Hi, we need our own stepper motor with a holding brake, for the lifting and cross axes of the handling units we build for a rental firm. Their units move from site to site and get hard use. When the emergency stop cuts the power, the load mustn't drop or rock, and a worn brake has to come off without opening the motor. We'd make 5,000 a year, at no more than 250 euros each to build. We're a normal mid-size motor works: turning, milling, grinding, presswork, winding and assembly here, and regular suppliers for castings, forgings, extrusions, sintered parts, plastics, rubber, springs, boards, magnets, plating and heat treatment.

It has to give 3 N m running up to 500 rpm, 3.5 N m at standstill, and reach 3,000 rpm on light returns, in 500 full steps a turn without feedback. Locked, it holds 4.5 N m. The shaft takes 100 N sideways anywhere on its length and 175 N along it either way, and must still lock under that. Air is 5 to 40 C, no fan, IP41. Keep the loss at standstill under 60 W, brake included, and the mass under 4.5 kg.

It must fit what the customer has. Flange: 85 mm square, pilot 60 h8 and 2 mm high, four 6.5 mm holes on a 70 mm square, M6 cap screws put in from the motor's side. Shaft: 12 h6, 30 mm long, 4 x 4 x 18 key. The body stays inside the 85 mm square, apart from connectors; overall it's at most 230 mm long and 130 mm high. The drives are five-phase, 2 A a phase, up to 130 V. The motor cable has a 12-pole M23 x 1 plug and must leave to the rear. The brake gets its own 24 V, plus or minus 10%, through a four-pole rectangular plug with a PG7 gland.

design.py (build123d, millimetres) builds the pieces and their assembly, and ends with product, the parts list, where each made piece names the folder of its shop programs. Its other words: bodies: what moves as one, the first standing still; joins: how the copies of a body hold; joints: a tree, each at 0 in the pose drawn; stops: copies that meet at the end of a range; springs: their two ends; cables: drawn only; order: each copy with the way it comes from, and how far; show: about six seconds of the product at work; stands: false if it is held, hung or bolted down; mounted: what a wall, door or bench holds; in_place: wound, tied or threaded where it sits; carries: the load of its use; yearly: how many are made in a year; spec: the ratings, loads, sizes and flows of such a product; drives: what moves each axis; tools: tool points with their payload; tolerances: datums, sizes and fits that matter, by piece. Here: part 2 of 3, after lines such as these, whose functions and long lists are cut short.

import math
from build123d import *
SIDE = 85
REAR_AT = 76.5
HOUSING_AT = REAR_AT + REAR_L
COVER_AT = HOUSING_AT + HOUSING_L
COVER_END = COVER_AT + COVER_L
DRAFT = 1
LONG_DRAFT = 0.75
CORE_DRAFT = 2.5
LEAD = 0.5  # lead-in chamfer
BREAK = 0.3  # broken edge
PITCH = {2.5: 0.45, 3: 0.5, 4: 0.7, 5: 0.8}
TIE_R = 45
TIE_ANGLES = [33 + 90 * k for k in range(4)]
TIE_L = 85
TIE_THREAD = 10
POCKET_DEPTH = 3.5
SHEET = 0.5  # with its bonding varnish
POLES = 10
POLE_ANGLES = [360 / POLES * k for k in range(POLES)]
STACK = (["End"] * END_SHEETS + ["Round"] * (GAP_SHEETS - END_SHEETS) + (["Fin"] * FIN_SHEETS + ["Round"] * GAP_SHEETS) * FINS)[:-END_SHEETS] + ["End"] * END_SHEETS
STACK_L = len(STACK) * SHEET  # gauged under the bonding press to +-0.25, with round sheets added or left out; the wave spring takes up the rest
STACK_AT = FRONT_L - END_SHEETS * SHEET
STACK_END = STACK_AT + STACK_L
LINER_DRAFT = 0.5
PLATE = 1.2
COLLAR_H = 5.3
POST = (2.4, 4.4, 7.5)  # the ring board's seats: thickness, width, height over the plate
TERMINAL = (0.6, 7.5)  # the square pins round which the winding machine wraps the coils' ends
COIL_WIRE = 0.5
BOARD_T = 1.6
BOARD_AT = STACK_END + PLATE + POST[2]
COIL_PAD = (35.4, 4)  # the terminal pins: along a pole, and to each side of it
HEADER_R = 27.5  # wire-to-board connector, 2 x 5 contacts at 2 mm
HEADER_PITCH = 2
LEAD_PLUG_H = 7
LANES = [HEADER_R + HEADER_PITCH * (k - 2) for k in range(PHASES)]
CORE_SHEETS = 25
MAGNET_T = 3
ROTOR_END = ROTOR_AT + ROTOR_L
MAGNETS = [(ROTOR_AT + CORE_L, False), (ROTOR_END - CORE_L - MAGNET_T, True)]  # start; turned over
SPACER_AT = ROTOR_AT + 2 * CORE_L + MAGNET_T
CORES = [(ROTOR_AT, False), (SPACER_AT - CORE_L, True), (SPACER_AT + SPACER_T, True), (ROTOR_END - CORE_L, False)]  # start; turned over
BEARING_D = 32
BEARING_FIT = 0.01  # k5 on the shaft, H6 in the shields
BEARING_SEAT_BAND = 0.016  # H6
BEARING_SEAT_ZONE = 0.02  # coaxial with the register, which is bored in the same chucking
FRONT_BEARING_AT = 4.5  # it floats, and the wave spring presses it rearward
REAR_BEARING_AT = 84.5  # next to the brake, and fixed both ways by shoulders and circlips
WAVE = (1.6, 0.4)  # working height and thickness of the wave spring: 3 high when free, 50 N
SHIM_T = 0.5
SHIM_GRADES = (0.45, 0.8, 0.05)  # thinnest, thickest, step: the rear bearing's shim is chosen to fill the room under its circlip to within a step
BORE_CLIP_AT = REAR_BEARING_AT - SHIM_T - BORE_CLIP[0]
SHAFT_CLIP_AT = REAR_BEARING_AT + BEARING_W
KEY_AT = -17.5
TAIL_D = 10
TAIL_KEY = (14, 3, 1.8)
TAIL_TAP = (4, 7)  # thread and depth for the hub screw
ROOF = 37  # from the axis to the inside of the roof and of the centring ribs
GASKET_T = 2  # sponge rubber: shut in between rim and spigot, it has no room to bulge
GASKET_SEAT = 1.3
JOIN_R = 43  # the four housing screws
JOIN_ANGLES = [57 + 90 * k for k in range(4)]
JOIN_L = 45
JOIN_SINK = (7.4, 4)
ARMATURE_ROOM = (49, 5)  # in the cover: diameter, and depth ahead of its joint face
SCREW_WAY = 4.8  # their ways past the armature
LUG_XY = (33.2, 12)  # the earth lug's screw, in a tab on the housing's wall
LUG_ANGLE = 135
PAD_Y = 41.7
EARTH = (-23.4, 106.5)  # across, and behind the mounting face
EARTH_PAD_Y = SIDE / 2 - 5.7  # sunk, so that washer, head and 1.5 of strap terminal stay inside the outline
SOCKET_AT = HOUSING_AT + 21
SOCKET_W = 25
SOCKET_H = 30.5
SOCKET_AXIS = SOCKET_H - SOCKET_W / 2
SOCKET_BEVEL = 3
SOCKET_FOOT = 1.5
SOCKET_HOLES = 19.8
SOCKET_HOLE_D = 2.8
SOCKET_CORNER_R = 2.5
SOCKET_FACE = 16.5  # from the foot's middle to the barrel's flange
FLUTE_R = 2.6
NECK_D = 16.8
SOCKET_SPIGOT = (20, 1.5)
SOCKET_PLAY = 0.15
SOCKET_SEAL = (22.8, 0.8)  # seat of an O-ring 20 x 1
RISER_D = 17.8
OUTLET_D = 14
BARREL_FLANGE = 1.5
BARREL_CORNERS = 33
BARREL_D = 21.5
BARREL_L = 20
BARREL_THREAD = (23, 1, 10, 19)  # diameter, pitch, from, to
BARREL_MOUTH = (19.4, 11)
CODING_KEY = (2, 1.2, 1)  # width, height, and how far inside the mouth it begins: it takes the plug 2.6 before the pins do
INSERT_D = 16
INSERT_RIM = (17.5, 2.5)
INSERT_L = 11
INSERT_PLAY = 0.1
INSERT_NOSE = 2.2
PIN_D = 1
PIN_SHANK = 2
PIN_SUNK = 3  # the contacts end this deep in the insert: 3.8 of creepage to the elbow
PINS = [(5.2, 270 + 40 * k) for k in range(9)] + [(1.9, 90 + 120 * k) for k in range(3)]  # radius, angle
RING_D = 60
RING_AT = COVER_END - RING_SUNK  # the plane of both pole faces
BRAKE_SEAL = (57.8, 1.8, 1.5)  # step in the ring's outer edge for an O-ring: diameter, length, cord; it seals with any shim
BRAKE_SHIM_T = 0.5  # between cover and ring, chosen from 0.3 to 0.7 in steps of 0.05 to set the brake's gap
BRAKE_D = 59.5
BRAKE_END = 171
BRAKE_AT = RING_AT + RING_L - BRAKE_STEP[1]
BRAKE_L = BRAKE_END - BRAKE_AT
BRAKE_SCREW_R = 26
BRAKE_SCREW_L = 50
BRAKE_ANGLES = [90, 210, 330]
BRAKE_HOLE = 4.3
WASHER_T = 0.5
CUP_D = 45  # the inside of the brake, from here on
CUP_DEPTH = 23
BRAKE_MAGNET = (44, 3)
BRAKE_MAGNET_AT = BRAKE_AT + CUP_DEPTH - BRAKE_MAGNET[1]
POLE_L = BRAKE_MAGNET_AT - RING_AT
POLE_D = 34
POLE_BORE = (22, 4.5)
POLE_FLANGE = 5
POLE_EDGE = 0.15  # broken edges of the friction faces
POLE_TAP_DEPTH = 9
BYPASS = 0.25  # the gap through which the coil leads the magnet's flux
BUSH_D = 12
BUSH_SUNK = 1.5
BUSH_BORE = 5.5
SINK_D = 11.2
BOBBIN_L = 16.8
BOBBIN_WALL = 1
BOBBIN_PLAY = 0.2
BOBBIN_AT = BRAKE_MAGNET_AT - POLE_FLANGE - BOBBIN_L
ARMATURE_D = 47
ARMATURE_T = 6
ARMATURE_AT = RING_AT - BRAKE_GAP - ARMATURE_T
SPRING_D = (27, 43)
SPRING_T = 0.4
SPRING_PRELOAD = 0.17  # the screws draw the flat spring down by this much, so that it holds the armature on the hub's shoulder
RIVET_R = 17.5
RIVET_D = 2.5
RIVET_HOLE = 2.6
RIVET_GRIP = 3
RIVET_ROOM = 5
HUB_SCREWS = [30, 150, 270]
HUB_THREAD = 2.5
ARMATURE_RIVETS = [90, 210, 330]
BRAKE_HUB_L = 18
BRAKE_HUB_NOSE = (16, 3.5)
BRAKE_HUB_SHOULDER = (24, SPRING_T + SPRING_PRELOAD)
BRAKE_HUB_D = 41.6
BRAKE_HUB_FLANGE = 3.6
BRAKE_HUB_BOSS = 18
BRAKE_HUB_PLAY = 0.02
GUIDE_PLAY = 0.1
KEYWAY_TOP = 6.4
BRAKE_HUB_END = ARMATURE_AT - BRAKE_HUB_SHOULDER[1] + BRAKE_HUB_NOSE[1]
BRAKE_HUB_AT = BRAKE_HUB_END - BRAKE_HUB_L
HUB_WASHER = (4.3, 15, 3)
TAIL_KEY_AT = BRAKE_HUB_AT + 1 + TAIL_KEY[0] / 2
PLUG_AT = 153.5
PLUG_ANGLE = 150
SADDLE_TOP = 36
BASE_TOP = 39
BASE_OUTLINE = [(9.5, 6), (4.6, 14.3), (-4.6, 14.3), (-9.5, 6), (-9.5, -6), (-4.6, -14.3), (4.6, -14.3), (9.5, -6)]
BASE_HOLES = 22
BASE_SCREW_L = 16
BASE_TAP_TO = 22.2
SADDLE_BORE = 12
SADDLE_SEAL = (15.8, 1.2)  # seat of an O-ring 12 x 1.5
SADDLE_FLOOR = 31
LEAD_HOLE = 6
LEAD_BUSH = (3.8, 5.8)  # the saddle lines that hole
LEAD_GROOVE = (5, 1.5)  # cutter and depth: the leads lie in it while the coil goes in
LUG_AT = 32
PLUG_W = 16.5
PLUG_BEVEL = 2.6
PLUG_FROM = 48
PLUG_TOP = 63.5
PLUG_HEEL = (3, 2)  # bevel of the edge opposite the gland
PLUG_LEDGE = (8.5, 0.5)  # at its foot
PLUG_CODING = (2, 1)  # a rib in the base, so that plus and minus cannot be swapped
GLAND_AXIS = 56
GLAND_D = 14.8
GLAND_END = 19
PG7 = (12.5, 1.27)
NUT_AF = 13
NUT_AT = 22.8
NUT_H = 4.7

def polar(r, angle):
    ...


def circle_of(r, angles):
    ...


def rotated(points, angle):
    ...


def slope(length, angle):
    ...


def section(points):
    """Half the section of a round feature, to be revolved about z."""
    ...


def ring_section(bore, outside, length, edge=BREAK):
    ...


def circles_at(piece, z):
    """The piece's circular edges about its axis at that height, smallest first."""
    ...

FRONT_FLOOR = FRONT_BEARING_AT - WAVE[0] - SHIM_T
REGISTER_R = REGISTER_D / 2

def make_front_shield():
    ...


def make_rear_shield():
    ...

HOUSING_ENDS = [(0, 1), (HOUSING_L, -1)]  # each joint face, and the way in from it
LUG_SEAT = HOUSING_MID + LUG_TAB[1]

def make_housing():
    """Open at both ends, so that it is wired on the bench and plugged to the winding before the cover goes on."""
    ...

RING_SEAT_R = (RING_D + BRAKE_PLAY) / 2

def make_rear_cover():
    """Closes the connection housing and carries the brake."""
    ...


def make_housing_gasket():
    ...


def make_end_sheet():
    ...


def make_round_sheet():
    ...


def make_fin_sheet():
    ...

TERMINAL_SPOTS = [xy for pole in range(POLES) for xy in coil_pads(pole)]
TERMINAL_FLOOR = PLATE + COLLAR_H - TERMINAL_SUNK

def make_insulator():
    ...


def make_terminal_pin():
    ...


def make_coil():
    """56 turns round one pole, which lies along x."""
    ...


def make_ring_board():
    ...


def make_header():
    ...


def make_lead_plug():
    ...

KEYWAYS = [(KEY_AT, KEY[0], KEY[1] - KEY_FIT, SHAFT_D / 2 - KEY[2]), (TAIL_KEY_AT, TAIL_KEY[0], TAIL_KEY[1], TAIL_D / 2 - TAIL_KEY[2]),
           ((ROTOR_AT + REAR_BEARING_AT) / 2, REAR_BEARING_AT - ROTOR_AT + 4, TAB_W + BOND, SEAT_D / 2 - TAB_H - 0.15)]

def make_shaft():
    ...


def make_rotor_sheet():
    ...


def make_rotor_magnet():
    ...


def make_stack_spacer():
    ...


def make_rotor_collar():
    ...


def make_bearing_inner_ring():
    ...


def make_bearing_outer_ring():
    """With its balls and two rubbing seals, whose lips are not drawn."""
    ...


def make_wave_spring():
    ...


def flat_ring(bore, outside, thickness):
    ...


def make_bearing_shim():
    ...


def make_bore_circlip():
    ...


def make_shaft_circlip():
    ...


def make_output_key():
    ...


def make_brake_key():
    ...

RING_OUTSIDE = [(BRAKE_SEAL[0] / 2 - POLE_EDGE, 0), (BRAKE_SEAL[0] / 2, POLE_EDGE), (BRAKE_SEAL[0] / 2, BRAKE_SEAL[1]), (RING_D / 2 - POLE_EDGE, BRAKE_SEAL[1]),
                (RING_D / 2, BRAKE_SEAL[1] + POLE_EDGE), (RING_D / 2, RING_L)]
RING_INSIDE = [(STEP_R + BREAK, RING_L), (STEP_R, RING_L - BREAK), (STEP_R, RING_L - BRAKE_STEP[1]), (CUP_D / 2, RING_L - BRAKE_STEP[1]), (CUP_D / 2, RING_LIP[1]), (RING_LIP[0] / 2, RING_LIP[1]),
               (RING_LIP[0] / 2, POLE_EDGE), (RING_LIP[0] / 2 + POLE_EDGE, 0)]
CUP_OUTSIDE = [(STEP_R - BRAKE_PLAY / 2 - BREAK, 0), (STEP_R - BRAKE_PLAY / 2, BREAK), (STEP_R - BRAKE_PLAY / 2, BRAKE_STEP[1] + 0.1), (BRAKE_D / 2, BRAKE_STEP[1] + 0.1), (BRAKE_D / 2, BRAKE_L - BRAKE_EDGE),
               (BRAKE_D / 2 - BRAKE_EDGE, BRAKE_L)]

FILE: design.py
CUP_INSIDE = [(CUP_D / 2 + POLE_EDGE, 0), (CUP_D / 2, POLE_EDGE), (CUP_D / 2, CUP_DEPTH), (BUSH_D / 2, CUP_DEPTH), (BUSH_D / 2, CUP_DEPTH + BUSH_SUNK), (BUSH_BORE / 2, CUP_DEPTH + BUSH_SUNK)]
CUP_SINK = [(SINK_D / 2, BRAKE_L), (BUSH_BORE / 2, BRAKE_L - (SINK_D - BUSH_BORE) / 2)]
POLE_OUTSIDE = [(POLE_D / 2 - POLE_EDGE, 0), (POLE_D / 2, POLE_EDGE), (POLE_D / 2, POLE_L - POLE_FLANGE), (CUP_D / 2 - BYPASS, POLE_L - POLE_FLANGE), (CUP_D / 2 - BYPASS, POLE_L - POLE_EDGE),
                (CUP_D / 2 - BYPASS - POLE_EDGE, POLE_L)]
POLE_INSIDE = [(POLE_BORE[0] / 2 + POLE_EDGE, 0), (POLE_BORE[0] / 2, POLE_EDGE), (POLE_BORE[0] / 2, POLE_BORE[1]), (0, POLE_BORE[1])]
POLE_SEAT = [(BUSH_D / 2 + BREAK, POLE_L), (BUSH_D / 2, POLE_L - BREAK), (BUSH_D / 2, POLE_L - BUSH_SUNK), (2.5, POLE_L - BUSH_SUNK), (2.5, POLE_L - POLE_TAP_DEPTH), (0, POLE_L - POLE_TAP_DEPTH)]
BUSH_L = BRAKE_MAGNET[1] + 2 * BUSH_SUNK - 0.2
BUSH_SECTION = ring_section(BUSH_BORE, BUSH_D - 0.03, BUSH_L, LEAD)
ARMATURE_SECTION = ring_section(BRAKE_HUB_NOSE[0], ARMATURE_D, ARMATURE_T, POLE_EDGE)
HUB_WASHER_SECTION = ring_section(*HUB_WASHER)
HUB_FACE = BRAKE_HUB_L - BRAKE_HUB_NOSE[1]
HUB_STOP = HUB_FACE + BRAKE_HUB_SHOULDER[1]
HUB_NOSE_R = (BRAKE_HUB_NOSE[0] - GUIDE_PLAY) / 2
HUB_BORE_R = (TAIL_D + BRAKE_HUB_PLAY) / 2
HUB_OUTSIDE = [(BRAKE_HUB_BOSS / 2 - LEAD, 0), (BRAKE_HUB_BOSS / 2, LEAD), (BRAKE_HUB_BOSS / 2, HUB_FACE - BRAKE_HUB_FLANGE), (BRAKE_HUB_D / 2 - BREAK, HUB_FACE - BRAKE_HUB_FLANGE),
               (BRAKE_HUB_D / 2, HUB_FACE - BRAKE_HUB_FLANGE + BREAK), (BRAKE_HUB_D / 2, HUB_FACE), (BRAKE_HUB_SHOULDER[0] / 2, HUB_FACE), (BRAKE_HUB_SHOULDER[0] / 2, HUB_STOP),
               (HUB_NOSE_R, HUB_STOP), (HUB_NOSE_R, BRAKE_HUB_L - BREAK), (HUB_NOSE_R - BREAK, BRAKE_HUB_L)]
HUB_INSIDE = [(HUB_BORE_R + BREAK, 0), (HUB_BORE_R, BREAK), (HUB_BORE_R, BRAKE_HUB_L)]
RIVET_WEB = RIVET_GRIP - SPRING_T


def plug_plane(z):
    """Its z points out through the brake plug, its x rearward, its y to the gland."""
    return Plane((0, 0, z), x_dir=(0, 0, 1), z_dir=(*polar(1, PLUG_ANGLE), 0))


LEAD_GROOVE_XY = polar((CUP_D - LEAD_GROOVE[0]) / 2 + LEAD_GROOVE[1], PLUG_ANGLE)
BASE_SPOTS = [(0, BASE_HOLES / 2), (0, -BASE_HOLES / 2)]
SPOT_FACE = (5, 26.2)  # diameter, and height of the flats that start the two tapped holes


def make_brake_ring():
    """The outer pole. With the inner pole it pulls the armature on with 1080 N at a mean radius of 18; 4.5 N m need a friction of 0.26, so the faces run bare and dry."""
    with BuildPart() as ring:
        revolve(section(RING_OUTSIDE + RING_INSIDE), Axis.Z)
        with Locations(*circle_of(BRAKE_SCREW_R, BRAKE_ANGLES)):
            Hole(BRAKE_HOLE / 2)
    return ring.part


BRAKE_SHIM_D = (ARMATURE_ROOM[0] + 1, RING_D - 0.2)


def make_brake_shim():
    """With the brake off, a depth gauge reads how far the armature stands over the ring's seat; the shim is that and the gap."""
    with BuildPart() as shim:
        add(flat_ring(*BRAKE_SHIM_D, BRAKE_SHIM_T))
        with BuildSketch():
            with PolarLocations(BRAKE_SCREW_R - SCREW_WAY / 2, len(BRAKE_ANGLES), BRAKE_ANGLES[0]):
                SlotCenterToCenter(SCREW_WAY, SCREW_WAY)
        extrude(amount=BRAKE_SHIM_T, mode=Mode.SUBTRACT)
    return shim.part


def make_brake_body():
    """The yoke, from the magnet to the outer pole."""
    side = plug_plane(PLUG_AT - BRAKE_AT)
    with BuildPart() as body:
        revolve(section(CUP_OUTSIDE + CUP_SINK + CUP_INSIDE[::-1]), Axis.Z)
        with Locations(*circle_of(BRAKE_SCREW_R, BRAKE_ANGLES)):
            Hole(BRAKE_HOLE / 2)
        with BuildSketch(side.offset(CUP_D / 2 - 2)):  # way of the coil's leads
            Circle(LEAD_HOLE / 2)
        extrude(amount=BRAKE_D / 2, mode=Mode.SUBTRACT)
        with Locations(LEAD_GROOVE_XY):
            Hole(LEAD_GROOVE[0] / 2, PLUG_AT - BRAKE_AT)
        for d, floor in (SPOT_FACE, (3, BASE_TAP_TO)):
            with BuildSketch(side.offset(floor)):
                with Locations(*BASE_SPOTS):
                    Circle(d / 2)
            extrude(amount=BRAKE_D / 2, mode=Mode.SUBTRACT)
    return body.part


def make_inner_pole():
    with BuildPart() as pole:
        revolve(section(POLE_OUTSIDE + POLE_SEAT + POLE_INSIDE[::-1]), Axis.Z)
    return pole.part


def make_brake_magnet():
    with BuildPart() as magnet:
        revolve(section(ring_section(BUSH_D + 0.1, *BRAKE_MAGNET)), Axis.Z)
    return magnet.part


def make_centring_bush():
    with BuildPart() as bush:
        revolve(section(BUSH_SECTION), Axis.Z)
    return bush.part


BOBBIN_BORE_R = (POLE_D + BOBBIN_PLAY) / 2
BOBBIN_CORE_R = BOBBIN_BORE_R + BOBBIN_WALL
BOBBIN_RIM_R = (CUP_D - BOBBIN_PLAY) / 2
BOBBIN_LEAN = slope(BOBBIN_RIM_R - BOBBIN_CORE_R, 1.5)


def make_bobbin():
    with BuildPart() as bobbin:
        revolve(section([(BOBBIN_BORE_R + slope(BOBBIN_L, LINER_DRAFT), 0), (BOBBIN_RIM_R, 0), (BOBBIN_RIM_R, BOBBIN_WALL - BOBBIN_LEAN), (BOBBIN_CORE_R, BOBBIN_WALL), (BOBBIN_CORE_R, BOBBIN_L - BOBBIN_WALL),
                         (BOBBIN_RIM_R, BOBBIN_L - BOBBIN_WALL + BOBBIN_LEAN), (BOBBIN_RIM_R, BOBBIN_L), (BOBBIN_BORE_R, BOBBIN_L)]), Axis.Z)
        fillet(circles_at(bobbin, BOBBIN_WALL) + circles_at(bobbin, BOBBIN_L - BOBBIN_WALL), BREAK)
    return bobbin.part


BRAKE_COIL_R = BOBBIN_RIM_R - 0.3


def make_brake_coil():
    with BuildPart() as coil:
        revolve(section(ring_section(2 * BOBBIN_CORE_R, 2 * BRAKE_COIL_R, BOBBIN_L - 2 * BOBBIN_WALL)), Axis.Z)
    return coil.part


def make_armature():
    with BuildPart() as armature:
        revolve(section(ARMATURE_SECTION), Axis.Z)
        with Locations(Plane.XY.offset(ARMATURE_T)):
            with Locations(*circle_of(RIVET_R, ARMATURE_RIVETS)):
                CounterBoreHole(RIVET_HOLE / 2, RIVET_ROOM / 2, ARMATURE_T - RIVET_WEB)
            with Locations(*circle_of(RIVET_R, HUB_SCREWS)):
                Hole(RIVET_ROOM / 2)
    return armature.part


def make_flat_spring():
    """Riveted to the armature and screwed to the hub in turn: it carries the torque without play."""
    with BuildPart() as spring:
        with BuildSketch():
            Circle(SPRING_D[1] / 2)
            Circle(SPRING_D[0] / 2, mode=Mode.SUBTRACT)
            with Locations(*circle_of(RIVET_R, HUB_SCREWS + ARMATURE_RIVETS)):
                Circle(RIVET_HOLE / 2, mode=Mode.SUBTRACT)
        extrude(amount=SPRING_T)
    return spring.part


def make_brake_hub():
    with BuildPart() as hub:
        revolve(section(HUB_OUTSIDE + HUB_INSIDE[::-1]), Axis.Z)
        with BuildSketch():
            Rectangle(TAIL_KEY[1], KEYWAY_TOP, align=(Align.CENTER, Align.MIN))
        extrude(amount=BRAKE_HUB_L, mode=Mode.SUBTRACT)
        for d, angles in ((HUB_THREAD, HUB_SCREWS), (RIVET_ROOM, ARMATURE_RIVETS)):
            with Locations(*circle_of(RIVET_R, angles)):
                Hole(d / 2)
    return hub.part


def make_hub_washer():
    with BuildPart() as washer:
        revolve(section(HUB_WASHER_SECTION), Axis.Z)
    return washer.part


def make_rivet():
    with BuildPart() as rivet:
        with BuildSketch(Plane.XZ):
            with BuildLine():
                RadiusArc((0, 1.5), (2.2, 0), 2.4)
                Polyline((2.2, 0), (RIVET_D / 2, 0), (RIVET_D / 2, -RIVET_GRIP), (2.2, -RIVET_GRIP))
                RadiusArc((2.2, -RIVET_GRIP), (0, -RIVET_GRIP - 1.5), 2.4)
                Line((0, -RIVET_GRIP - 1.5), (0, 1.5))
            make_face()
        revolve(axis=Axis.Z)
    return rivet.part


# ============================================================ Brake plug, drawn on plug_plane


def make_plug_saddle():
    """Gives the plug's base a flat seat on the round brake body, and the coil's leads a bush through its wall."""
    with BuildPart() as saddle:
        with BuildSketch(Plane.XY.offset(SADDLE_TOP)) as plan:
            Polygon(*BASE_OUTLINE, align=None)
            fillet(plan.vertices(), 1.5)
        extrude(amount=-11, taper=DRAFT)
        Cylinder(BRAKE_D / 2, 30, rotation=(0, 90, 0), mode=Mode.SUBTRACT)
        with BuildSketch(Plane.XY.offset(SADDLE_TOP)):
            Circle(SADDLE_SEAL[0] / 2)
        extrude(amount=-SADDLE_SEAL[1], mode=Mode.SUBTRACT)
        with BuildSketch(Plane.XY.offset(SADDLE_TOP)):
            Circle(SADDLE_BORE / 2 + 0.1)
        extrude(amount=SADDLE_FLOOR - SADDLE_TOP, taper=LINER_DRAFT, mode=Mode.SUBTRACT)
        with BuildSketch(Plane.XY.offset(SADDLE_FLOOR)):
            Circle(LEAD_BUSH[1] / 2)
        extrude(amount=CUP_D / 2 + 0.3 - SADDLE_FLOOR, taper=LINER_DRAFT)
        with BuildSketch(Plane.XY.offset(SADDLE_TOP)):
            Circle(LEAD_BUSH[0] / 2)
            with Locations(*BASE_SPOTS):
                Circle(1.7)
        extrude(amount=CUP_D / 2 - SADDLE_TOP, taper=LINER_DRAFT, mode=Mode.SUBTRACT)
        with BuildSketch(Plane.XY.offset(SADDLE_TOP - 2.5)):  # cored out from below
            with GridLocations(8.6, 16.4, 2, 2):
                Circle(1.7)
        extrude(amount=-8, taper=-DRAFT, mode=Mode.SUBTRACT)
    return saddle.part


def plug_outline(inset=0):
    with BuildSketch(mode=Mode.PRIVATE) as sketch:
        Rectangle(PLUG_W - 2 * inset, PLUG_W - 2 * inset)
        chamfer(sketch.vertices(), PLUG_BEVEL - inset / 2)
    return sketch.sketch


PLUG_NOSE = 6


def plug_coding(play=0):
    with BuildSketch(mode=Mode.PRIVATE) as sketch:
        with Locations((0, 1.5 - PLUG_W / 2)):
            Rectangle(PLUG_CODING[0] + 2 * play, 2 * (PLUG_CODING[1] + play))
    return sketch.sketch


def make_plug_base():
    with BuildPart() as base:
        with BuildSketch(Plane.XY.offset(SADDLE_TOP)) as plan:
            Polygon(*BASE_OUTLINE, align=None)
            fillet(plan.vertices(), 1.5)
        extrude(amount=BASE_TOP - SADDLE_TOP)
        extrude(Pos(0, 0, BASE_TOP) * plug_outline(0.2), amount=PLUG_FROM - BASE_TOP)
        extrude(Pos(0, 0, PLUG_FROM) * plug_outline(1.5), amount=-PLUG_NOSE, mode=Mode.SUBTRACT)
        with BuildSketch(Plane.XY.offset(PLUG_FROM - PLUG_NOSE)):  # four blades
            with PolarLocations(5, 4, 45):
                Rectangle(2, 0.6)
        extrude(amount=PLUG_NOSE - 1)
        extrude(Pos(0, 0, PLUG_FROM) * plug_coding(), amount=-PLUG_NOSE)
        with BuildSketch(Plane.XY.offset(SADDLE_TOP)):  # spigot and solder lugs
            Circle(SADDLE_BORE / 2 - 0.1)
        extrude(amount=-2)
        with BuildSketch(Plane.XY.offset(SADDLE_TOP - 2)):
            with GridLocations(3, 0, 2, 1):
                Rectangle(0.6, 2)
        extrude(amount=LUG_AT - SADDLE_TOP + 2)
        with Locations(Plane.XY.offset(BASE_TOP)), Locations(*BASE_SPOTS):
            CounterSinkHole(1.6, 2.8, counter_sink_angle=90)
        with Locations(Plane.XY.offset(PLUG_FROM - PLUG_NOSE)):
            Hole(1.5, PLUG_NOSE)
    return base.part


def make_brake_plug():
    gland = Plane((0, 0, GLAND_AXIS), x_dir=(1, 0, 0), z_dir=(0, 1, 0))
    with BuildPart() as plug:
        extrude(Pos(0, 0, PLUG_FROM) * plug_outline(), amount=PLUG_TOP - PLUG_FROM)
        chamfer(plug.faces().sort_by(Axis.Z)[-1].edges(), 0.7)
        heel, foot = -PLUG_W / 2, PLUG_TOP - PLUG_HEEL[1]
        with BuildSketch(Plane.YZ):
            Polygon((heel, foot), (heel + PLUG_HEEL[0], PLUG_TOP), (heel, PLUG_TOP), align=None)
        extrude(amount=PLUG_W / 2, both=True, mode=Mode.SUBTRACT)
        with Locations((0, heel, foot)):
            Box(PLUG_LEDGE[0], 2 * PLUG_LEDGE[1], 2 * PLUG_LEDGE[1], mode=Mode.SUBTRACT)
        extrude(Pos(0, 0, PLUG_FROM) * plug_outline(1.53), amount=0.2 - PLUG_NOSE)  # contact carrier
        extrude(Pos(0, 0, PLUG_FROM) * plug_coding(0.1), amount=-PLUG_NOSE, mode=Mode.SUBTRACT)
        with BuildSketch(Plane.XY.offset(PLUG_FROM)):
            with PolarLocations(5, 4, 45):
                Rectangle(2, 0.6)
        extrude(amount=-PLUG_NOSE, mode=Mode.SUBTRACT)
        with BuildSketch(gland.offset(PLUG_W / 2 - 2)):
            Circle(GLAND_D / 2)
        extrude(amount=GLAND_END - PLUG_W / 2 + 2)
        fillet(plug.faces().sort_by(Axis.Y)[-1].edges(), 0.4)
        with Locations(gland.offset(GLAND_END)):
            CounterBoreHole(3.75, PG7[0] / 2, 8, GLAND_END - 4)
        with Locations(Plane.XY.offset(PLUG_TOP)):
            CounterBoreHole(1.6, 3.3, 2)
    return plug.part


def make_gland_nut():
    with BuildPart() as nut:
        with BuildSketch():
            RegularPolygon(NUT_AF / 2, 6, major_radius=False)
        extrude(amount=NUT_H)
        revolve(section([(0, 0), (7.2, 0), (7.2, NUT_H - 0.4), (NUT_AF / 2, NUT_H), (0, NUT_H)]), Axis.Z, mode=Mode.INTERSECT)
        thread = GLAND_END - NUT_AT + 0.4
        revolve(section([(0, 0), (5.5, 0), (5.5, thread + 0.5), (PG7[0] / 2, thread), (PG7[0] / 2, thread - 6), (0, thread - 6)]), Axis.Z)
        with Locations(Plane.XY.offset(NUT_H)):
            CounterSinkHole(3.75, 4.5, counter_sink_angle=90)
    return nut.part


# ============================================================ Motor socket

SOCKET_HALF = SOCKET_W / 2
FLUTE_IN = SOCKET_HOLES / 2 - FLUTE_R

FLANGE_FROM = SOCKET_HOLES / 2 + FLUTE_R
FOOT_PLANE = Plane((0, 0, 0), x_dir=(1, 0, 0), z_dir=(0, 1, 0))
OUTLET_PLANE = Plane((0, SOCKET_AXIS, SOCKET_FACE))


def elbow_riser():
    """The upright room."""
    top = SOCKET_H - SOCKET_BEVEL
    with BuildPart(mode=Mode.PRIVATE) as room:
        with BuildSketch(FOOT_PLANE.offset(-SOCKET_SPIGOT[1])):
            Circle(RISER_D / 2)
        extrude(amount=top + SOCKET_SPIGOT[1], taper=DRAFT)
        fillet(room.faces().sort_by(Axis.Y)[-1].edges(), 2)
    return room.part


def elbow_outlet():
    """The level room with the seats of barrel and O-ring."""
    seat = (SOCKET_SPIGOT[0] + SOCKET_PLAY) / 2
    steps = [(SOCKET_SEAL[0] / 2 + 0.03, 0), (SOCKET_SEAL[0] / 2, -SOCKET_SEAL[1]), (seat + 0.03, -SOCKET_SEAL[1]), (seat, -SOCKET_SPIGOT[1] - 0.1), (OUTLET_D / 2, -SOCKET_SPIGOT[1] - 0.1)]
    with BuildPart(mode=Mode.PRIVATE) as room:
        revolve(Pos(0, SOCKET_AXIS, SOCKET_FACE) * section([(0, 0), *steps, (OUTLET_D / 2 - slope(SOCKET_FACE, DRAFT), -SOCKET_FACE), (0, -SOCKET_FACE)]), Axis((0, SOCKET_AXIS, 0), (0, 0, 1)))
    return room.part


def elbow_flutes():
    """The room for two of the foot's screws and their driver, on the +x side."""
    with BuildPart(mode=Mode.PRIVATE) as flutes:
        with BuildSketch(Plane.YZ.offset(FLUTE_IN)):
            with Locations((SOCKET_FOOT, FLUTE_IN), (SOCKET_FOOT, -FLUTE_IN - 10)):
                Rectangle(SOCKET_H, 10, align=Align.MIN)
            with Locations((0, FLANGE_FROM)):
                Rectangle(2 * SOCKET_H, 10, align=Align.MIN, mode=Mode.SUBTRACT)
        extrude(amount=SOCKET_HALF - FLUTE_IN + 1, taper=-LONG_DRAFT)
        fillet(flutes.edges().group_by(Axis.X)[0].filter_by(Axis.Y), FLUTE_R - 0.05)
        with Locations((0, SOCKET_AXIS, SOCKET_HOLES / 2)):  # the wall round the outlet stays
            Cylinder(NECK_D / 2, 4 * FLUTE_R, mode=Mode.SUBTRACT)
    return flutes.part


def elbow_casting():
    fall = slope(SOCKET_HALF, LONG_DRAFT)  # the die parts in the middle plane
    top, low = SOCKET_H, SOCKET_H - SOCKET_W
    shoulder = (SOCKET_HALF - SOCKET_BEVEL, top - slope(SOCKET_HALF - SOCKET_BEVEL, LONG_DRAFT))
    half = [(SOCKET_HALF, 0), (SOCKET_HALF, top - SOCKET_BEVEL), shoulder]
    with BuildPart() as elbow:
        with BuildSketch(Plane.XY.offset(-SOCKET_HALF)):
            Polygon(*half, (0, top), *[(-x, y) for x, y in half[::-1]], align=None)
        extrude(amount=SOCKET_HALF + FLANGE_FROM)
        with BuildSketch(FOOT_PLANE) as plan:
            Polygon((0, SOCKET_HALF), (-SOCKET_HALF, SOCKET_HALF - fall), (-SOCKET_HALF, fall - FLANGE_FROM), (0, -FLANGE_FROM), (SOCKET_HALF, fall - FLANGE_FROM), (SOCKET_HALF, SOCKET_HALF - fall), align=None)
            fillet([v for v in plan.vertices() if abs(v.X) > 1], SOCKET_CORNER_R)
        extrude(amount=top + 1, mode=Mode.INTERSECT)
        with BuildSketch(Plane.YZ):  # bevel of the front edge
            with Locations((top, -SOCKET_HALF)):
                Rectangle(SOCKET_BEVEL * math.sqrt(2), 15, rotation=-45)
        extrude(amount=SOCKET_HALF + 1, taper=-LONG_DRAFT, both=True, mode=Mode.SUBTRACT)
        with BuildSketch(Plane.XY.offset(SOCKET_HOLES / 2)) as flange:
            Polygon((0, top), (-SOCKET_HALF, top - fall), (-SOCKET_HALF, low + fall), (0, low), (SOCKET_HALF, low + fall), (SOCKET_HALF, top - fall), align=None)
            fillet([v for v in flange.vertices() if abs(v.X) > 1], SOCKET_CORNER_R)
        extrude(amount=SOCKET_FACE - SOCKET_HOLES / 2)
        flutes = elbow_flutes()
        add([flutes, flutes.mirror(Plane.YZ)], mode=Mode.SUBTRACT)
        with BuildSketch(FOOT_PLANE):  # spigot in the housing's roof
            Circle(SOCKET_SPIGOT[0] / 2)
        extrude(amount=-SOCKET_SPIGOT[1], taper=2 * CORE_DRAFT)
        add([elbow_riser(), elbow_outlet()], mode=Mode.SUBTRACT)
    return elbow.part


def make_socket_elbow():
    with BuildPart() as elbow:
        add(elbow_casting())
        with Locations(FOOT_PLANE.offset(SOCKET_FOOT + 0.2)), GridLocations(SOCKET_HOLES, SOCKET_HOLES, 2, 2):
            Hole(SOCKET_HOLE_D / 2, SOCKET_FOOT + 1)
        with Locations(OUTLET_PLANE), GridLocations(SOCKET_HOLES, SOCKET_HOLES, 2, 2):
            Hole(1.25, SOCKET_FACE - FLANGE_FROM + 1.5)
    return elbow.part


THREAD_D, THREAD_PITCH, THREAD_FROM, THREAD_TO = BARREL_THREAD
THREAD_LEAD = (THREAD_D - BARREL_D) / 2
SPIGOT_R = SOCKET_SPIGOT[0] / 2
BARREL_OUTSIDE = [(SPIGOT_R - BREAK, -SOCKET_SPIGOT[1]), (SPIGOT_R, BREAK - SOCKET_SPIGOT[1]), (SPIGOT_R, 0), (BARREL_CORNERS / 2, 0), (BARREL_CORNERS / 2, BARREL_FLANGE), (BARREL_D / 2, BARREL_FLANGE),
                  (BARREL_D / 2, THREAD_FROM), (THREAD_D / 2, THREAD_FROM), (THREAD_D / 2, THREAD_TO - THREAD_LEAD), (BARREL_D / 2, THREAD_TO), (BARREL_D / 2, BARREL_L)]
INSERT_AT = -SOCKET_SPIGOT[1] - 0.1
BARREL_MOUTH_SECTION = [(BARREL_MOUTH[0] / 2 + BREAK, BARREL_L), (BARREL_MOUTH[0] / 2, BARREL_L - BREAK), (BARREL_MOUTH[0] / 2, BARREL_L - BARREL_MOUTH[1]), ((INSERT_D + INSERT_PLAY) / 2, BARREL_L - BARREL_MOUTH[1])]
BARREL_SEAT_SECTION = [((INSERT_RIM[0] + INSERT_PLAY) / 2, -SOCKET_SPIGOT[1]), ((INSERT_RIM[0] + INSERT_PLAY) / 2, INSERT_AT + INSERT_RIM[1] + 0.05), ((INSERT_D + INSERT_PLAY) / 2, INSERT_AT + INSERT_RIM[1] + 0.05)]
NOTCH_W = INSERT_NOSE + 0.3
NOTCH_DEPTH = 0.7


def make_socket_barrel():
    with BuildPart() as barrel:
        revolve(section(BARREL_OUTSIDE + BARREL_MOUTH_SECTION + BARREL_SEAT_SECTION[::-1]), Axis.Z)
        Box(SOCKET_W, SOCKET_W, 3 * BARREL_L, mode=Mode.INTERSECT)
        with GridLocations(SOCKET_HOLES, SOCKET_HOLES, 2, 2):
            Hole(SOCKET_HOLE_D / 2)
        with Locations((0, SPIGOT_R, -SOCKET_SPIGOT[1])):  # notch that clocks the insert
            Box(NOTCH_W, 6, 2 * NOTCH_DEPTH, mode=Mode.SUBTRACT)
        width, height, inside = CODING_KEY
        wall, floor, tip = BARREL_MOUTH[0] / 2 + 0.1, BARREL_L - BARREL_MOUTH[1], BARREL_L - inside
        with BuildSketch(Plane.YZ):  # coding key, in line with that notch
            Polygon((wall, floor), (wall, tip), (wall - height / 2, tip), (wall - 0.1 - height, tip - LEAD), (wall - 0.1 - height, floor), align=None)
        extrude(amount=width / 2, both=True)
    return barrel.part


def make_contact_insert():
    with BuildPart() as insert:
        revolve(section([(0, 0), (INSERT_RIM[0] / 2, 0), (INSERT_RIM[0] / 2, INSERT_RIM[1]), (INSERT_D / 2, INSERT_RIM[1]), (INSERT_D / 2, INSERT_L - LEAD), (INSERT_D / 2 - LEAD, INSERT_L), (0, INSERT_L)]), Axis.Z)
        with BuildSketch():
            Rectangle(INSERT_NOSE, SPIGOT_R - 0.2, align=(Align.CENTER, Align.MIN))
        extrude(amount=NOTCH_DEPTH)
        with BuildSketch():
            with Locations(*[polar(*pin) for pin in PINS]):
                Circle(PIN_SHANK / 2)
        extrude(amount=INSERT_L, mode=Mode.SUBTRACT)
    return insert.part


def make_contact_pin():
    with BuildPart() as pin:
        revolve(section([(0, PIN_SUNK), (PIN_SHANK / 2, PIN_SUNK), (PIN_SHANK / 2, INSERT_L), (PIN_D / 2, INSERT_L), (PIN_D / 2, INSERT_L + 6.5), (PIN_D / 4, INSERT_L + 7), (0, INSERT_L + 7)]), Axis.Z)
    return pin.part


def o_ring(bore, cord):
    with BuildPart() as ring:
        Torus((bore + cord) / 2, cord / 2)
    return ring.part


def make_socket_seal():
    return o_ring(SOCKET_SPIGOT[0], 1)


def make_plug_seal():
    return o_ring(SADDLE_BORE, 1.5)


def make_brake_seal():
    """As it sits, stretched on the brake ring's step."""
    return o_ring(BRAKE_SEAL[0] / 2 + RING_SEAT_R - BRAKE_SEAL[2], BRAKE_SEAL[2])


LUG_T = 0.75
LUG_BARREL = 3.3
LUG_SLEEVE = (7, 10)  # from the screw, and length


def make_earth_lug():
    with BuildPart() as lug:
        with BuildSketch():
            Circle(4)
            Rectangle(LUG_SLEEVE[0] - 0.2, 2.8, align=(Align.MIN, Align.CENTER))
            Circle(2.15, mode=Mode.SUBTRACT)
        extrude(amount=LUG_T)
        with BuildSketch(Plane.YZ.offset(LUG_SLEEVE[0] - 0.8)):
            with Locations((0, LUG_BARREL / 2)):
                Circle(LUG_BARREL / 2)
                Circle(LUG_BARREL / 2 - LUG_T, mode=Mode.SUBTRACT)
        extrude(amount=4.8)
    return lug.part


def make_lug_sleeve():
    with BuildPart() as sleeve:
        with BuildSketch(Plane.YZ.offset(LUG_SLEEVE[0])):
            with Locations((0, LUG_BARREL / 2)):
                Circle(2.15)
                Circle(LUG_BARREL / 2 + 0.03, mode=Mode.SUBTRACT)
        extrude(amount=LUG_SLEEVE[1])
    return sleeve.part


# ============================================================ Screws


def pan_screw(d, length, head_d, head_h, waist=None):
    """With a cross recess. waist: diameter and length of the plain shank of a rolled screw."""
    shank = [(waist[0] / 2, 0), (waist[0] / 2, -waist[1]), (d / 2, -waist[1] - 0.3)] if waist else [(d / 2, 0)]
    with BuildPart() as screw:
        with BuildSketch(Plane.XZ):
            with BuildLine():
                Polyline((head_d / 2, 0.55 * head_h), (head_d / 2, 0), *shank, (d / 2, 0.12 * d - length), (0.38 * d, -length), (0, -length), (0, head_h), (0.1 * head_d, head_h))
                TangentArc((0.1 * head_d, head_h), (head_d / 2, 0.55 * head_h), tangent=(1, 0))
            make_face()
        revolve(axis=Axis.Z)
        for plane in (Plane.XZ, Plane.YZ):
            with BuildSketch(plane):
                Polygon((-0.08 * head_d, 0.3 * head_h), (0.08 * head_d, 0.3 * head_h), (0.3 * head_d, head_h), (-0.3 * head_d, head_h), align=None)
            extrude(amount=0.07 * head_d, both=True, mode=Mode.SUBTRACT)
    return screw.part


def make_tie_screw():
    return pan_screw(4, TIE_L, 6.6, 2.8, (3.5, TIE_L - TIE_THREAD - 0.3))


def make_brake_screw():
    return pan_screw(4, BRAKE_SCREW_L, 8, 3.1)


def make_brake_washer():
    return flat_ring(4.2, 7.5, WASHER_T)


def make_socket_screw():
    return pan_screw(2.5, 5, 5, 2.1)


def make_earth_screw():
    return pan_screw(5, 8, 9.5, 3.7)


def make_earth_washer():
    return flat_ring(5.3, 9, WASHER_T)


LOCK_WASHER_T = 0.9


def make_lug_washer():
    with BuildPart() as washer:
        add(flat_ring(4.6, 7.6, LOCK_WASHER_T))
        with Locations(Location((3, 0, LOCK_WASHER_T / 2), (30, 0, 0))):  # the slanting split
            Box(3, 0.3, 3, mode=Mode.SUBTRACT)
    return washer.part


def make_lug_screw():
    return pan_screw(4, 8, 8, 3.1)


PLUG_SCREW_L = 24


def make_plug_screw():
    return pan_screw(3, PLUG_SCREW_L, 6, 2.4)


def cap_screw(d, length, head_d, key):
    with BuildPart() as screw:
        revolve(section([(0, d), (0.45 * head_d, d), (head_d / 2, 0.9 * d), (head_d / 2, 0), (d / 2, 0), (d / 2, 0.12 * d - length), (0.38 * d, -length), (0, -length)]), Axis.Z)
        with BuildSketch(Plane.XY.offset(d)):
            RegularPolygon(key / 2, 6, major_radius=False)
        extrude(amount=-0.55 * d, mode=Mode.SUBTRACT)
    return screw.part


def make_housing_screw():
    return cap_screw(4, JOIN_L, 7, 3)


def make_spring_screw():
    return cap_screw(HUB_THREAD, 4, 4.5, 2)


def make_hub_screw():
    return cap_screw(TAIL_TAP[0], 10, 7, 3)


def countersunk_section(d, length, head_d):
    return section([(0, 0), (head_d / 2, 0), (d / 2, (d - head_d) / 2), (d / 2, 0.1 * d - length), (0.4 * d, -length), (0, -length)])


def make_pole_screw():
    with BuildPart() as screw:
        revolve(countersunk_section(5, 16, SINK_D), Axis.Z)
        with BuildSketch():
            RegularPolygon(1.5, 6, major_radius=False)
        extrude(amount=-2.2, mode=Mode.SUBTRACT)
    return screw.part


def make_base_screw():
    with BuildPart() as screw:
        revolve(countersunk_section(3, BASE_SCREW_L, 5.6), Axis.Z)
        Box(0.8, 6, 1.4, mode=Mode.SUBTRACT)
    return screw.part


# ============================================================ Assembly

AXIS_H = SIDE / 2
MOTOR = Plane((0, 0, AXIS_H), x_dir=(0, 1, 0), z_dir=(1, 0, 0)).location
OVER = Rot(0, 180, 0)
UPWARD = Rot(-90, 0, 0)
KEYED = Plane((0, 0, 0), x_dir=(0, 0, 1), z_dir=(0, 1, 0)).location
PLUG = MOTOR * plug_plane(PLUG_AT).location
BARREL_AT = SOCKET_AT + SOCKET_FACE
BARREL_Y = PAD_Y + SOCKET_AXIS
CONTACTS_AT = BARREL_AT + INSERT_AT + PIN_SUNK
EARTH_LUG_AT = HOUSING_AT + LUG_SEAT
SOCKET_SPOTS = [(x * SOCKET_HOLES / 2, y * SOCKET_HOLES / 2) for y in (-1, 1) for x in (-1, 1)]


def at(z, x=0, y=0):
    return MOTOR * Pos(x, y, z)


def sheets_at(kind):
    return [STACK_AT + SHEET * k for k, name in enumerate(STACK) if name == kind]


if __name__ == "__main__":
    end_sheet, round_sheet, fin_sheet, rotor_sheet = make_end_sheet(), make_round_sheet(), make_fin_sheet(), make_rotor_sheet()
    insulator, coil, rotor_magnet, rivet, contact_pin = make_insulator(), make_coil(), make_rotor_magnet(), make_rivet(), make_contact_pin()
    inner_ring, outer_ring, bearing_shim, socket_seal = make_bearing_inner_ring(), make_bearing_outer_ring(), make_bearing_shim(), make_socket_seal()
    tie_screw, housing_screw, socket_screw, terminal_pin, gasket = make_tie_screw(), make_housing_screw(), make_socket_screw(), make_terminal_pin(), make_housing_gasket()
    brake_screw, brake_washer, base_screw, spring_screw = make_brake_screw(), make_brake_washer(), make_base_screw(), make_spring_screw()
    lug_place = at(EARTH_LUG_AT, *LUG_XY) * Rot(0, 0, LUG_ANGLE)
    assembly = Compound(children=[
        at(0) * make_front_shield(),  # Front shield-1
        at(REAR_AT) * make_rear_shield(),  # Rear shield-1
        *[at(z) * end_sheet for z in sheets_at("End")],  # End sheet
        *[at(z) * round_sheet for z in sheets_at("Round")],  # Round sheet
        *[at(z) * fin_sheet for z in sheets_at("Fin")],  # Fin sheet
        at(STACK_AT) * OVER * insulator,  # Insulator-1
        at(STACK_END) * insulator,  # Insulator-2
        *[at(STACK_END + TERMINAL_FLOOR, *xy) * terminal_pin for xy in TERMINAL_SPOTS],  # Terminal pin
        *[at(STACK_AT + STACK_L / 2) * Rot(0, 0, a) * coil for a in POLE_ANGLES],  # Coil
        at(BOARD_AT) * make_ring_board(),  # Ring board-1
        at(BOARD_AT + BOARD_T, 0, HEADER_R) * make_header(),  # Header-1
        at(BOARD_AT + BOARD_T + 1.5, 0, HEADER_R) * make_lead_plug(),  # Lead plug-1
        *[at(POCKET_DEPTH, *xy) * OVER * tie_screw for xy in circle_of(TIE_R, TIE_ANGLES)],  # Tie screw
        at(0) * make_shaft(),  # Shaft-1
        *[(at(z + SHEET * (k + 1)) * OVER if over else at(z + SHEET * k)) * rotor_sheet for z, over in CORES for k in range(CORE_SHEETS)],  # Rotor sheet
        *[(at(z + MAGNET_T) * OVER if over else at(z)) * rotor_magnet for z, over in MAGNETS],  # Rotor magnet
        at(SPACER_AT) * make_stack_spacer(),  # Stack spacer-1
        at(ROTOR_END) * make_rotor_collar(),  # Rotor collar-1
        *[at(z) * inner_ring for z in (FRONT_BEARING_AT, REAR_BEARING_AT)],  # Bearing inner ring
        *[at(z) * outer_ring for z in (FRONT_BEARING_AT, REAR_BEARING_AT)],  # Bearing outer ring
        at(FRONT_BEARING_AT - WAVE[0]) * make_wave_spring(),  # Wave spring-1
        *[at(z) * bearing_shim for z in (FRONT_FLOOR, REAR_BEARING_AT - SHIM_T)],  # Bearing shim
        at(BORE_CLIP_AT) * make_bore_circlip(),  # Bore circlip-1
        at(SHAFT_CLIP_AT) * make_shaft_circlip(),  # Shaft circlip-1
        at(KEY_AT, 0, KEYWAYS[0][3]) * KEYED * make_output_key(),  # Output key-1
        *[at(HOUSING_AT + end + (way * GASKET_SEAT - GASKET_T) / 2) * gasket for end, way in HOUSING_ENDS],  # Housing gasket
        at(HOUSING_AT) * make_housing(),  # Connection housing-1
        at(COVER_AT) * make_rear_cover(),  # Rear cover-1
        *[at(COVER_END - JOIN_SINK[1], *xy) * housing_screw for xy in circle_of(JOIN_R, JOIN_ANGLES)],  # Housing screw
        at(EARTH[1], EARTH[0], EARTH_PAD_Y) * UPWARD * make_earth_washer(),  # Earth washer-1
        at(EARTH[1], EARTH[0], EARTH_PAD_Y + WASHER_T) * UPWARD * make_earth_screw(),  # Earth screw-1
        lug_place * make_earth_lug(),  # Earth lug-1
        lug_place * make_lug_sleeve(),  # Lug sleeve-1
        lug_place * Pos(0, 0, LUG_T) * make_lug_washer(),  # Lug washer-1
        lug_place * Pos(0, 0, LUG_T + LOCK_WASHER_T) * make_lug_screw(),  # Lug screw-1
        at(SOCKET_AT, 0, PAD_Y) * make_socket_elbow(),  # Socket elbow-1
        at(BARREL_AT, 0, BARREL_Y) * make_socket_barrel(),  # Socket barrel-1
        at(BARREL_AT + INSERT_AT, 0, BARREL_Y) * make_contact_insert(),  # Contact insert-1
        *[at(BARREL_AT + INSERT_AT, 0, BARREL_Y) * Pos(*polar(*pin)) * contact_pin for pin in PINS],  # Contact pin
        at(SOCKET_AT, 0, PAD_Y - SOCKET_SEAL[1] / 2) * UPWARD * socket_seal,  # Socket seal-1
        at(BARREL_AT - SOCKET_SEAL[1] / 2, 0, BARREL_Y) * socket_seal,  # Socket seal-2
        *[at(SOCKET_AT + z, x, PAD_Y + SOCKET_FOOT) * UPWARD * socket_screw for x, z in SOCKET_SPOTS],  # Socket screw
        *[at(BARREL_AT + BARREL_FLANGE, x, BARREL_Y + y) * socket_screw for x, y in SOCKET_SPOTS],  # Socket screw
        at(TAIL_KEY_AT, 0, KEYWAYS[1][3]) * KEYED * make_brake_key(),  # Brake key-1
        at(BRAKE_HUB_AT) * make_brake_hub(),  # Brake hub-1
        at(BRAKE_HUB_END) * make_hub_washer(),  # Hub washer-1
        at(BRAKE_HUB_END + HUB_WASHER[2]) * make_hub_screw(),  # Hub screw-1
        at(ARMATURE_AT - SPRING_T) * make_flat_spring(),  # Flat spring-1
        at(ARMATURE_AT) * make_armature(),  # Armature-1
        *[at(ARMATURE_AT - SPRING_PRELOAD, *xy) * spring_screw for xy in circle_of(RIVET_R, HUB_SCREWS)],  # Spring screw
        *[at(ARMATURE_AT + RIVET_WEB, *xy) * rivet for xy in circle_of(RIVET_R, ARMATURE_RIVETS)],  # Rivet
        at(RING_AT - BRAKE_SHIM_T) * make_brake_shim(),  # Brake shim-1
        at(RING_AT) * make_brake_ring(),  # Brake ring-1
        at(RING_AT + BRAKE_SEAL[1] / 2) * make_brake_seal(),  # Brake seal-1
        at(BRAKE_AT) * make_brake_body(),  # Brake body-1
        at(RING_AT) * make_inner_pole(),  # Inner pole-1
        at(BRAKE_MAGNET_AT) * make_brake_magnet(),  # Brake magnet-1
        at(BRAKE_AT + CUP_DEPTH + BUSH_SUNK - BUSH_L) * make_centring_bush(),  # Centring bush-1
        at(BOBBIN_AT) * make_bobbin(),  # Bobbin-1
        at(BOBBIN_AT + BOBBIN_WALL) * make_brake_coil(),  # Brake coil-1
        at(BRAKE_END) * make_pole_screw(),  # Pole screw-1
        *[at(BRAKE_END, *xy) * brake_washer for xy in circle_of(BRAKE_SCREW_R, BRAKE_ANGLES)],  # Brake washer
        *[at(BRAKE_END + WASHER_T, *xy) * brake_screw for xy in circle_of(BRAKE_SCREW_R, BRAKE_ANGLES)],  # Brake screw
        PLUG * make_plug_saddle(),  # Plug saddle-1
        PLUG * Pos(0, 0, SADDLE_TOP - SADDLE_SEAL[1] / 2) * make_plug_seal(),  # Plug seal-1
        PLUG * make_plug_base(),  # Plug base-1
        *[PLUG * Pos(*xy, BASE_TOP) * base_screw for xy in BASE_SPOTS],  # Base screw
        PLUG * make_brake_plug(),  # Brake plug-1
        PLUG * Pos(0, NUT_AT, GLAND_AXIS) * UPWARD * make_gland_nut(),  # Gland nut-1
        PLUG * Pos(0, 0, PLUG_TOP - 2) * Rot(0, 0, 45) * make_plug_screw(),  # Plug screw-1
    ])


# ============================================================ Product


def world(x, y, z):
    """A point in the motor's own axes, as it lies in the product."""
    return [z, x, y + AXIS_H]


def way(x, y, z):
    return [z, x, y]


def copies(name, count, first=1):
    return [f"{name}-{k}" for k in range(first, first + count)]


def made(folder, material, finish, **more):
    return {"folder": folder, "material": material, "finish": finish, **more}


def bought(name, material, finish, grams, **more):
    return {"bought": name, "material": material, "finish": finish, "grams": grams, **more}


def thread(male, d, start, end, pitch=None):
    return {"male": male, "d": d, "pitch": pitch or PITCH[d], "from": list(start), "to": list(end)}


def shield_fits(register_z, seat_z):
    """A shield's register and bearing seat."""
    seat = {"at": [(BEARING_D + BEARING_FIT) / 2, 0, seat_z], "size": [-BEARING_FIT, BEARING_SEAT_BAND - BEARING_FIT], "position": BEARING_SEAT_ZONE}
    return {"features": [{"at": [REGISTER_R, 0, register_z], "size": "JS7"}, seat]}


def wire(d, colour, *points):
    return {"d": d, "finish": colour, "through": [["frame", world(*p), way(*w)] for p, w in points]}


def one_by_one(names, side, travel):
    return [{"put": [name], "from": side, "travel": travel} for name in names]


FRONT, REAR, UP = [-1, 0, 0], [1, 0, 0], [0, 0, 1]
PLUG_OUT = way(*polar(1, PLUG_ANGLE), 0)
STATOR_SHEETS = [f"{kind} sheet-{STACK[:k + 1].count(kind)}" for k, kind in enumerate(STACK)]
CORE_NAMES = [copies("Rotor sheet", CORE_SHEETS, 1 + CORE_SHEETS * k) for k in range(4)]
ROTOR_STACK = [*CORE_NAMES[0], "Rotor magnet-1", *CORE_NAMES[1], "Stack spacer-1", *CORE_NAMES[2], "Rotor magnet-2", *CORE_NAMES[3]]
COILS = copies("Coil", POLES)
TERMINALS = copies("Terminal pin", len(TERMINAL_SPOTS))
CONTACTS = copies("Contact pin", len(PINS))
LEAD_COLOURS = [("blue", "white"), ("red", "yellow"), ("orange", "brown"), ("violet", "grey"), ("black", "pink")]
LEAD_PINS = [(5, 4), (10, 11), (6, 3), (7, 2), (8, 1)]  # which contact each side of each lane goes to; contact 0 is earth


def coil_ends():
    """Start and finish of each coil, over the insulator's collar to the terminal pins."""
    ends, wrap, radius = [], STACK_END + PLATE + (COLLAR_H + POST[2]) / 2, 2
    for angle in POLE_ANGLES:
        for side in (-1, 1):
            start, pin = rotated([(COIL_PAD[0] - TERMINAL[0] / 2 - along, side * COIL_PAD[1]) for along in (radius, 0)], angle)
            ends.append(wire(COIL_WIRE, "copper", ((*start, wrap - radius), (0, 0, 1)), ((*pin, wrap), (*polar(1, angle), 0))))
    return ends


def phase_leads():
    """From the lead plug, through a loop, roof and elbow, to the contacts. The loop lets the plug be mated through the open housing, and is too short to reach the shaft."""
    leads, plug_top, radius = [], BOARD_AT + BOARD_T + 1.5 + LEAD_PLUG_H, 4
    for lane, colours, pins in zip(LANES, LEAD_COLOURS, LEAD_PINS):
        riser = SOCKET_AT - 2 + lane - HEADER_R
        loop = (riser - plug_top - radius) / 2
        for side, colour, pin in zip((-1, 1), colours, pins):
            px, py = polar(*PINS[pin])
            x, out = side * HEADER_PITCH / 2, side * (HEADER_PITCH / 2 + radius)
            bend = min(BARREL_AT + INSERT_AT - 3 - riser, 9)
            leads.append(wire(1.3, f"{colour} plastic", ((x, lane, plug_top), (0, 0, 1)), ((out, lane, plug_top + radius), (side, 0, 0)), ((out + side * loop, lane, riser - loop), (0, 0, 1)),
                              ((out, lane, riser), (-side, 0, 0)), ((x, lane + radius, riser), (0, 1, 0)), (((x + px) / 2, BARREL_Y + py - bend, riser), (0, 1, 0)),
                              ((px, BARREL_Y + py, riser + bend), (0, 0, 1)), ((px, BARREL_Y + py, CONTACTS_AT), (0, 0, 1))))
    return leads


def earth_lead():
    """From the lug, along the roof, to the lowest contact."""
    z, radius, (px, py), (dx, dy) = EARTH_LUG_AT + LUG_BARREL / 2, 5, polar(*PINS[0]), polar(1, LUG_ANGLE)
    start, mouth = ((LUG_XY[0] + dx * along, LUG_XY[1] + dy * along) for along in (LUG_SLEEVE[0] + 2, sum(LUG_SLEEVE)))
    under = ROOF - 4.5
    return wire(1.6, "#7fb020 plastic", ((*start, z), (dx, dy, 0)), ((*mouth, z), (dx, dy, 0)), ((9, under, z), (-1, 0, 0)), ((9 - radius, under + radius, z), (0, 1, 0)),
                ((px, BARREL_Y + py - radius, z), (0, 1, 0)), ((px, BARREL_Y + py, z + radius), (0, 0, 1)), ((px, BARREL_Y + py, CONTACTS_AT), (0, 0, 1)))


def brake_leads():
    """From the winding, through the saddle's bush, to the base's two solder lugs."""
    out = (*polar(1, PLUG_ANGLE), 0)
    return [wire(1.2, colour, *[((*polar(r, PLUG_ANGLE), PLUG_AT + side * z), out) for r, z in ((BRAKE_COIL_R, 0.9), (LUG_AT, 1.1))]) for colour, side in (("red plastic", -1), ("blue plastic", 1))]


SHEET_STEEL = "electrical steel M400-50A"
SOFT_STEEL = "free-cutting steel 11SMnPb30"
PAINT = "#22221f paint"
BRAKE_PLUG = "rectangular cable socket, 4-pole, angled, PG7, 50 V 6 A, with gland nut"
EARTH_LUG = "crimp ring terminal M4, red, 0.5-1.5 mm2, polyamide sleeve, 105 C"
SEALED_BEARING = "deep groove ball bearing 6201-2RS, 12 x 32 x 10, with two rubbing seals"

product = {
    "name": "Five-phase stepper motor with holding brake",
    "yearly": 5000,
    "pieces": {
        "Front shield": made("front_shield", "aluminium A380", PAINT),
        "Rear shield": made("rear_shield", "aluminium A380", PAINT),
        "Connection housing": made("connection_housing", "aluminium A380", PAINT),
        "Rear cover": made("rear_cover", "aluminium A380", PAINT),
        "Housing gasket": made("housing_gasket", "foam", "black rubber"),  # closed-cell EPDM sponge rubber for 120 C
        "End sheet": made("end_sheet", SHEET_STEEL, "dark grey steel"),
        "Round sheet": made("round_sheet", SHEET_STEEL, PAINT),

        "Fin sheet": made("fin_sheet", SHEET_STEEL, PAINT),
        "Insulator": made("insulator", "PA6-GF30 V0", "#e8e2cf plastic"),
        "Ring board": made("ring_board", "FR4", "green"),
        "Shaft": made("shaft", "stainless steel 303", "stainless steel"),
        "Rotor sheet": made("rotor_sheet", SHEET_STEEL, "steel"),
        "Stack spacer": made("stack_spacer", "aluminium 6061-T6", "aluminium"),
        "Rotor collar": made("rotor_collar", "stainless steel 303", "stainless steel"),
        "Brake shim": made("brake_shim", "stainless spring steel 301", "stainless steel"),
        "Brake ring": made("brake_ring", SOFT_STEEL, "blackened steel"),
        "Brake body": made("brake_body", SOFT_STEEL, "blackened steel"),
        "Inner pole": made("inner_pole", SOFT_STEEL, "blackened steel"),
        "Centring bush": made("centring_bush", "brass C360", "brass"),
        "Bobbin": made("bobbin", "PA6-GF30 V0", "#e8e2cf plastic"),
        "Armature": made("armature", SOFT_STEEL, "blackened steel"),
        "Flat spring": made("flat_spring", "stainless spring steel 301", "stainless steel", flexible=True),
        "Brake hub": made("brake_hub", "aluminium 7075-T6", "dark grey anodised aluminium"),
        "Hub washer": made("hub_washer", "stainless steel 303", "stainless steel"),
        "Plug saddle": made("plug_saddle", "PA6-GF30 V0", "black plastic"),
        "Coil": bought("enamelled copper wire 0.5, class F, 9.2 m: 56 turns wound in place, 2 A, 0.81 ohm", "copper", "copper", 16),
        "Brake coil": bought("enamelled copper wire 0.236, grade 1, class F, 110 m: 870 turns wound in place in 16 layers, 43 ohm within 3%, 24 V 13.4 W", "copper", "copper", 43),
        "Terminal pin": bought("square terminal pin 0.6 x 0.6 x 7.5, pointed, tinned bronze", "phosphor bronze", "tin", 0.023),
        # both sizes of magnet are ground to order, and come unmagnetised
        "Rotor magnet": bought("ring magnet 43 x 17.1 x 3, oriented along, neodymium N38UH, 180 C", "neodymium magnet", "nickel", 27.5),
        "Brake magnet": bought("ring magnet 44 x 12.1 x 3, oriented along, neodymium N38UH, 180 C", "neodymium magnet", "nickel", 31.6),
        "Bearing inner ring": bought(SEALED_BEARING, "steel", "bright steel", 10),
        "Bearing outer ring": bought(SEALED_BEARING, "steel", "bright steel", 27),
        "Wave spring": bought("wave spring washer for bearing 6201, 31.6 x 26.4 x 0.4, 50 N", "spring steel", "bright steel", 0.744, flexible=True),
        "Bearing shim": bought("shim ring for bearing 6201, 25 x 32 x 0.5, steel; the rear one graded from {} to {} in steps of {}".format(*SHIM_GRADES), "steel", "steel", 1.2),
        "Bore circlip": bought("bore circlip DIN 472 32 x 1.2, groove 33.7 x 1.3", "spring steel", "blackened spring steel", 2.277, flexible=True),
        "Shaft circlip": bought("shaft circlip DIN 471 12 x 1, groove 11.5 x 1.1", "spring steel", "blackened spring steel", 0.496, flexible=True),
        "Output key": bought("parallel key DIN6885 A 4 x 4 x 18, steel C45", "steel C45", "steel", 2.1),
        "Brake key": bought("parallel key DIN6885 A 3 x 3 x 14, steel C45", "steel C45", "steel", 0.94),
        "Rivet": {"bought": "RIVET 2.5x3"},
        "Header": bought("wire-to-board header, 2 x 5 at 2 mm, keyed, gold contacts, 250 V 3 A, 150 C", "PPS-GF40", "black plastic", 0.5),
        "Lead plug": bought("wire-to-board plug, 2 x 5 at 2 mm, keyed and latching, gold crimp contacts, 250 V 3 A, 150 C", "PPS-GF40", "black plastic", 0.7),
        "Socket elbow": bought("M23 angled flange housing, 25 square, nickel-plated", "zinc", "nickel", 68,
                               threads=[thread(False, 2.5, (x, SOCKET_AXIS + y, SOCKET_FACE), (x, SOCKET_AXIS + y, FLANGE_FROM - 1.5)) for x, y in SOCKET_SPOTS]),
        "Socket barrel": bought("M23 flange receptacle shell, 25 square, with coding key, nickel-plated", "brass", "nickel", 26,
                                threads=[thread(True, THREAD_D, (0, 0, THREAD_FROM), (0, 0, THREAD_TO), THREAD_PITCH)]),
        "Contact insert": bought("M23 connector insert, 12-pole with earth, 200 V 8 A", "PBT", "black plastic", 2.5),
        "Contact pin": bought("M23 crimp pin contact 1 mm, 8 A", "brass", "gold", 0.3),
        "Socket seal": {"bought": "ORING 20x1"},
        "Plug seal": {"bought": "ORING 12x1.5"},
        "Brake seal": bought("O-ring 57 x 1.5, nitrile rubber", "rubber", "black rubber", 0.39),
        "Earth lug": bought(EARTH_LUG, "copper, tinned", "tin", 0.56),
        "Lug sleeve": bought(EARTH_LUG, "PA66", "red plastic", 0.065),
        "Plug base": bought("rectangular appliance connector, 4-pole, flange with two holes, solder lugs, 50 V 6 A", "PA66", "#26272b plastic", 4,
                            threads=[thread(False, 3, (0, 0, PLUG_FROM - PLUG_NOSE), (0, 0, PLUG_FROM - 2 * PLUG_NOSE))]),
        "Brake plug": bought(BRAKE_PLUG, "PA66", "#26272b plastic", 7, threads=[thread(False, PG7[0], (0, GLAND_END, GLAND_AXIS), (0, GLAND_END - 8, GLAND_AXIS), PG7[1])]),
        "Gland nut": bought(BRAKE_PLUG, "PA66", "#26272b plastic", 1.2, threads=[thread(True, PG7[0], (0, 0, GLAND_END - NUT_AT + 0.4), (0, 0, GLAND_END - NUT_AT - 5.6), PG7[1])]),
        "Plug screw": bought("pan head screw M3 x 24, cross recess, zinc-plated, supplied with the brake plug", "steel", "zinc steel", 1.6, threads=[thread(True, 3, (0, 0, 0), (0, 0, -PLUG_SCREW_L))]),
        "Base screw": bought("countersunk slotted screw ISO 2009 M3 x 16, zinc-plated", "steel", "zinc steel", 0.9, threads=[thread(True, 3, (0, 0, -1.3), (0, 0, -BASE_SCREW_L))]),
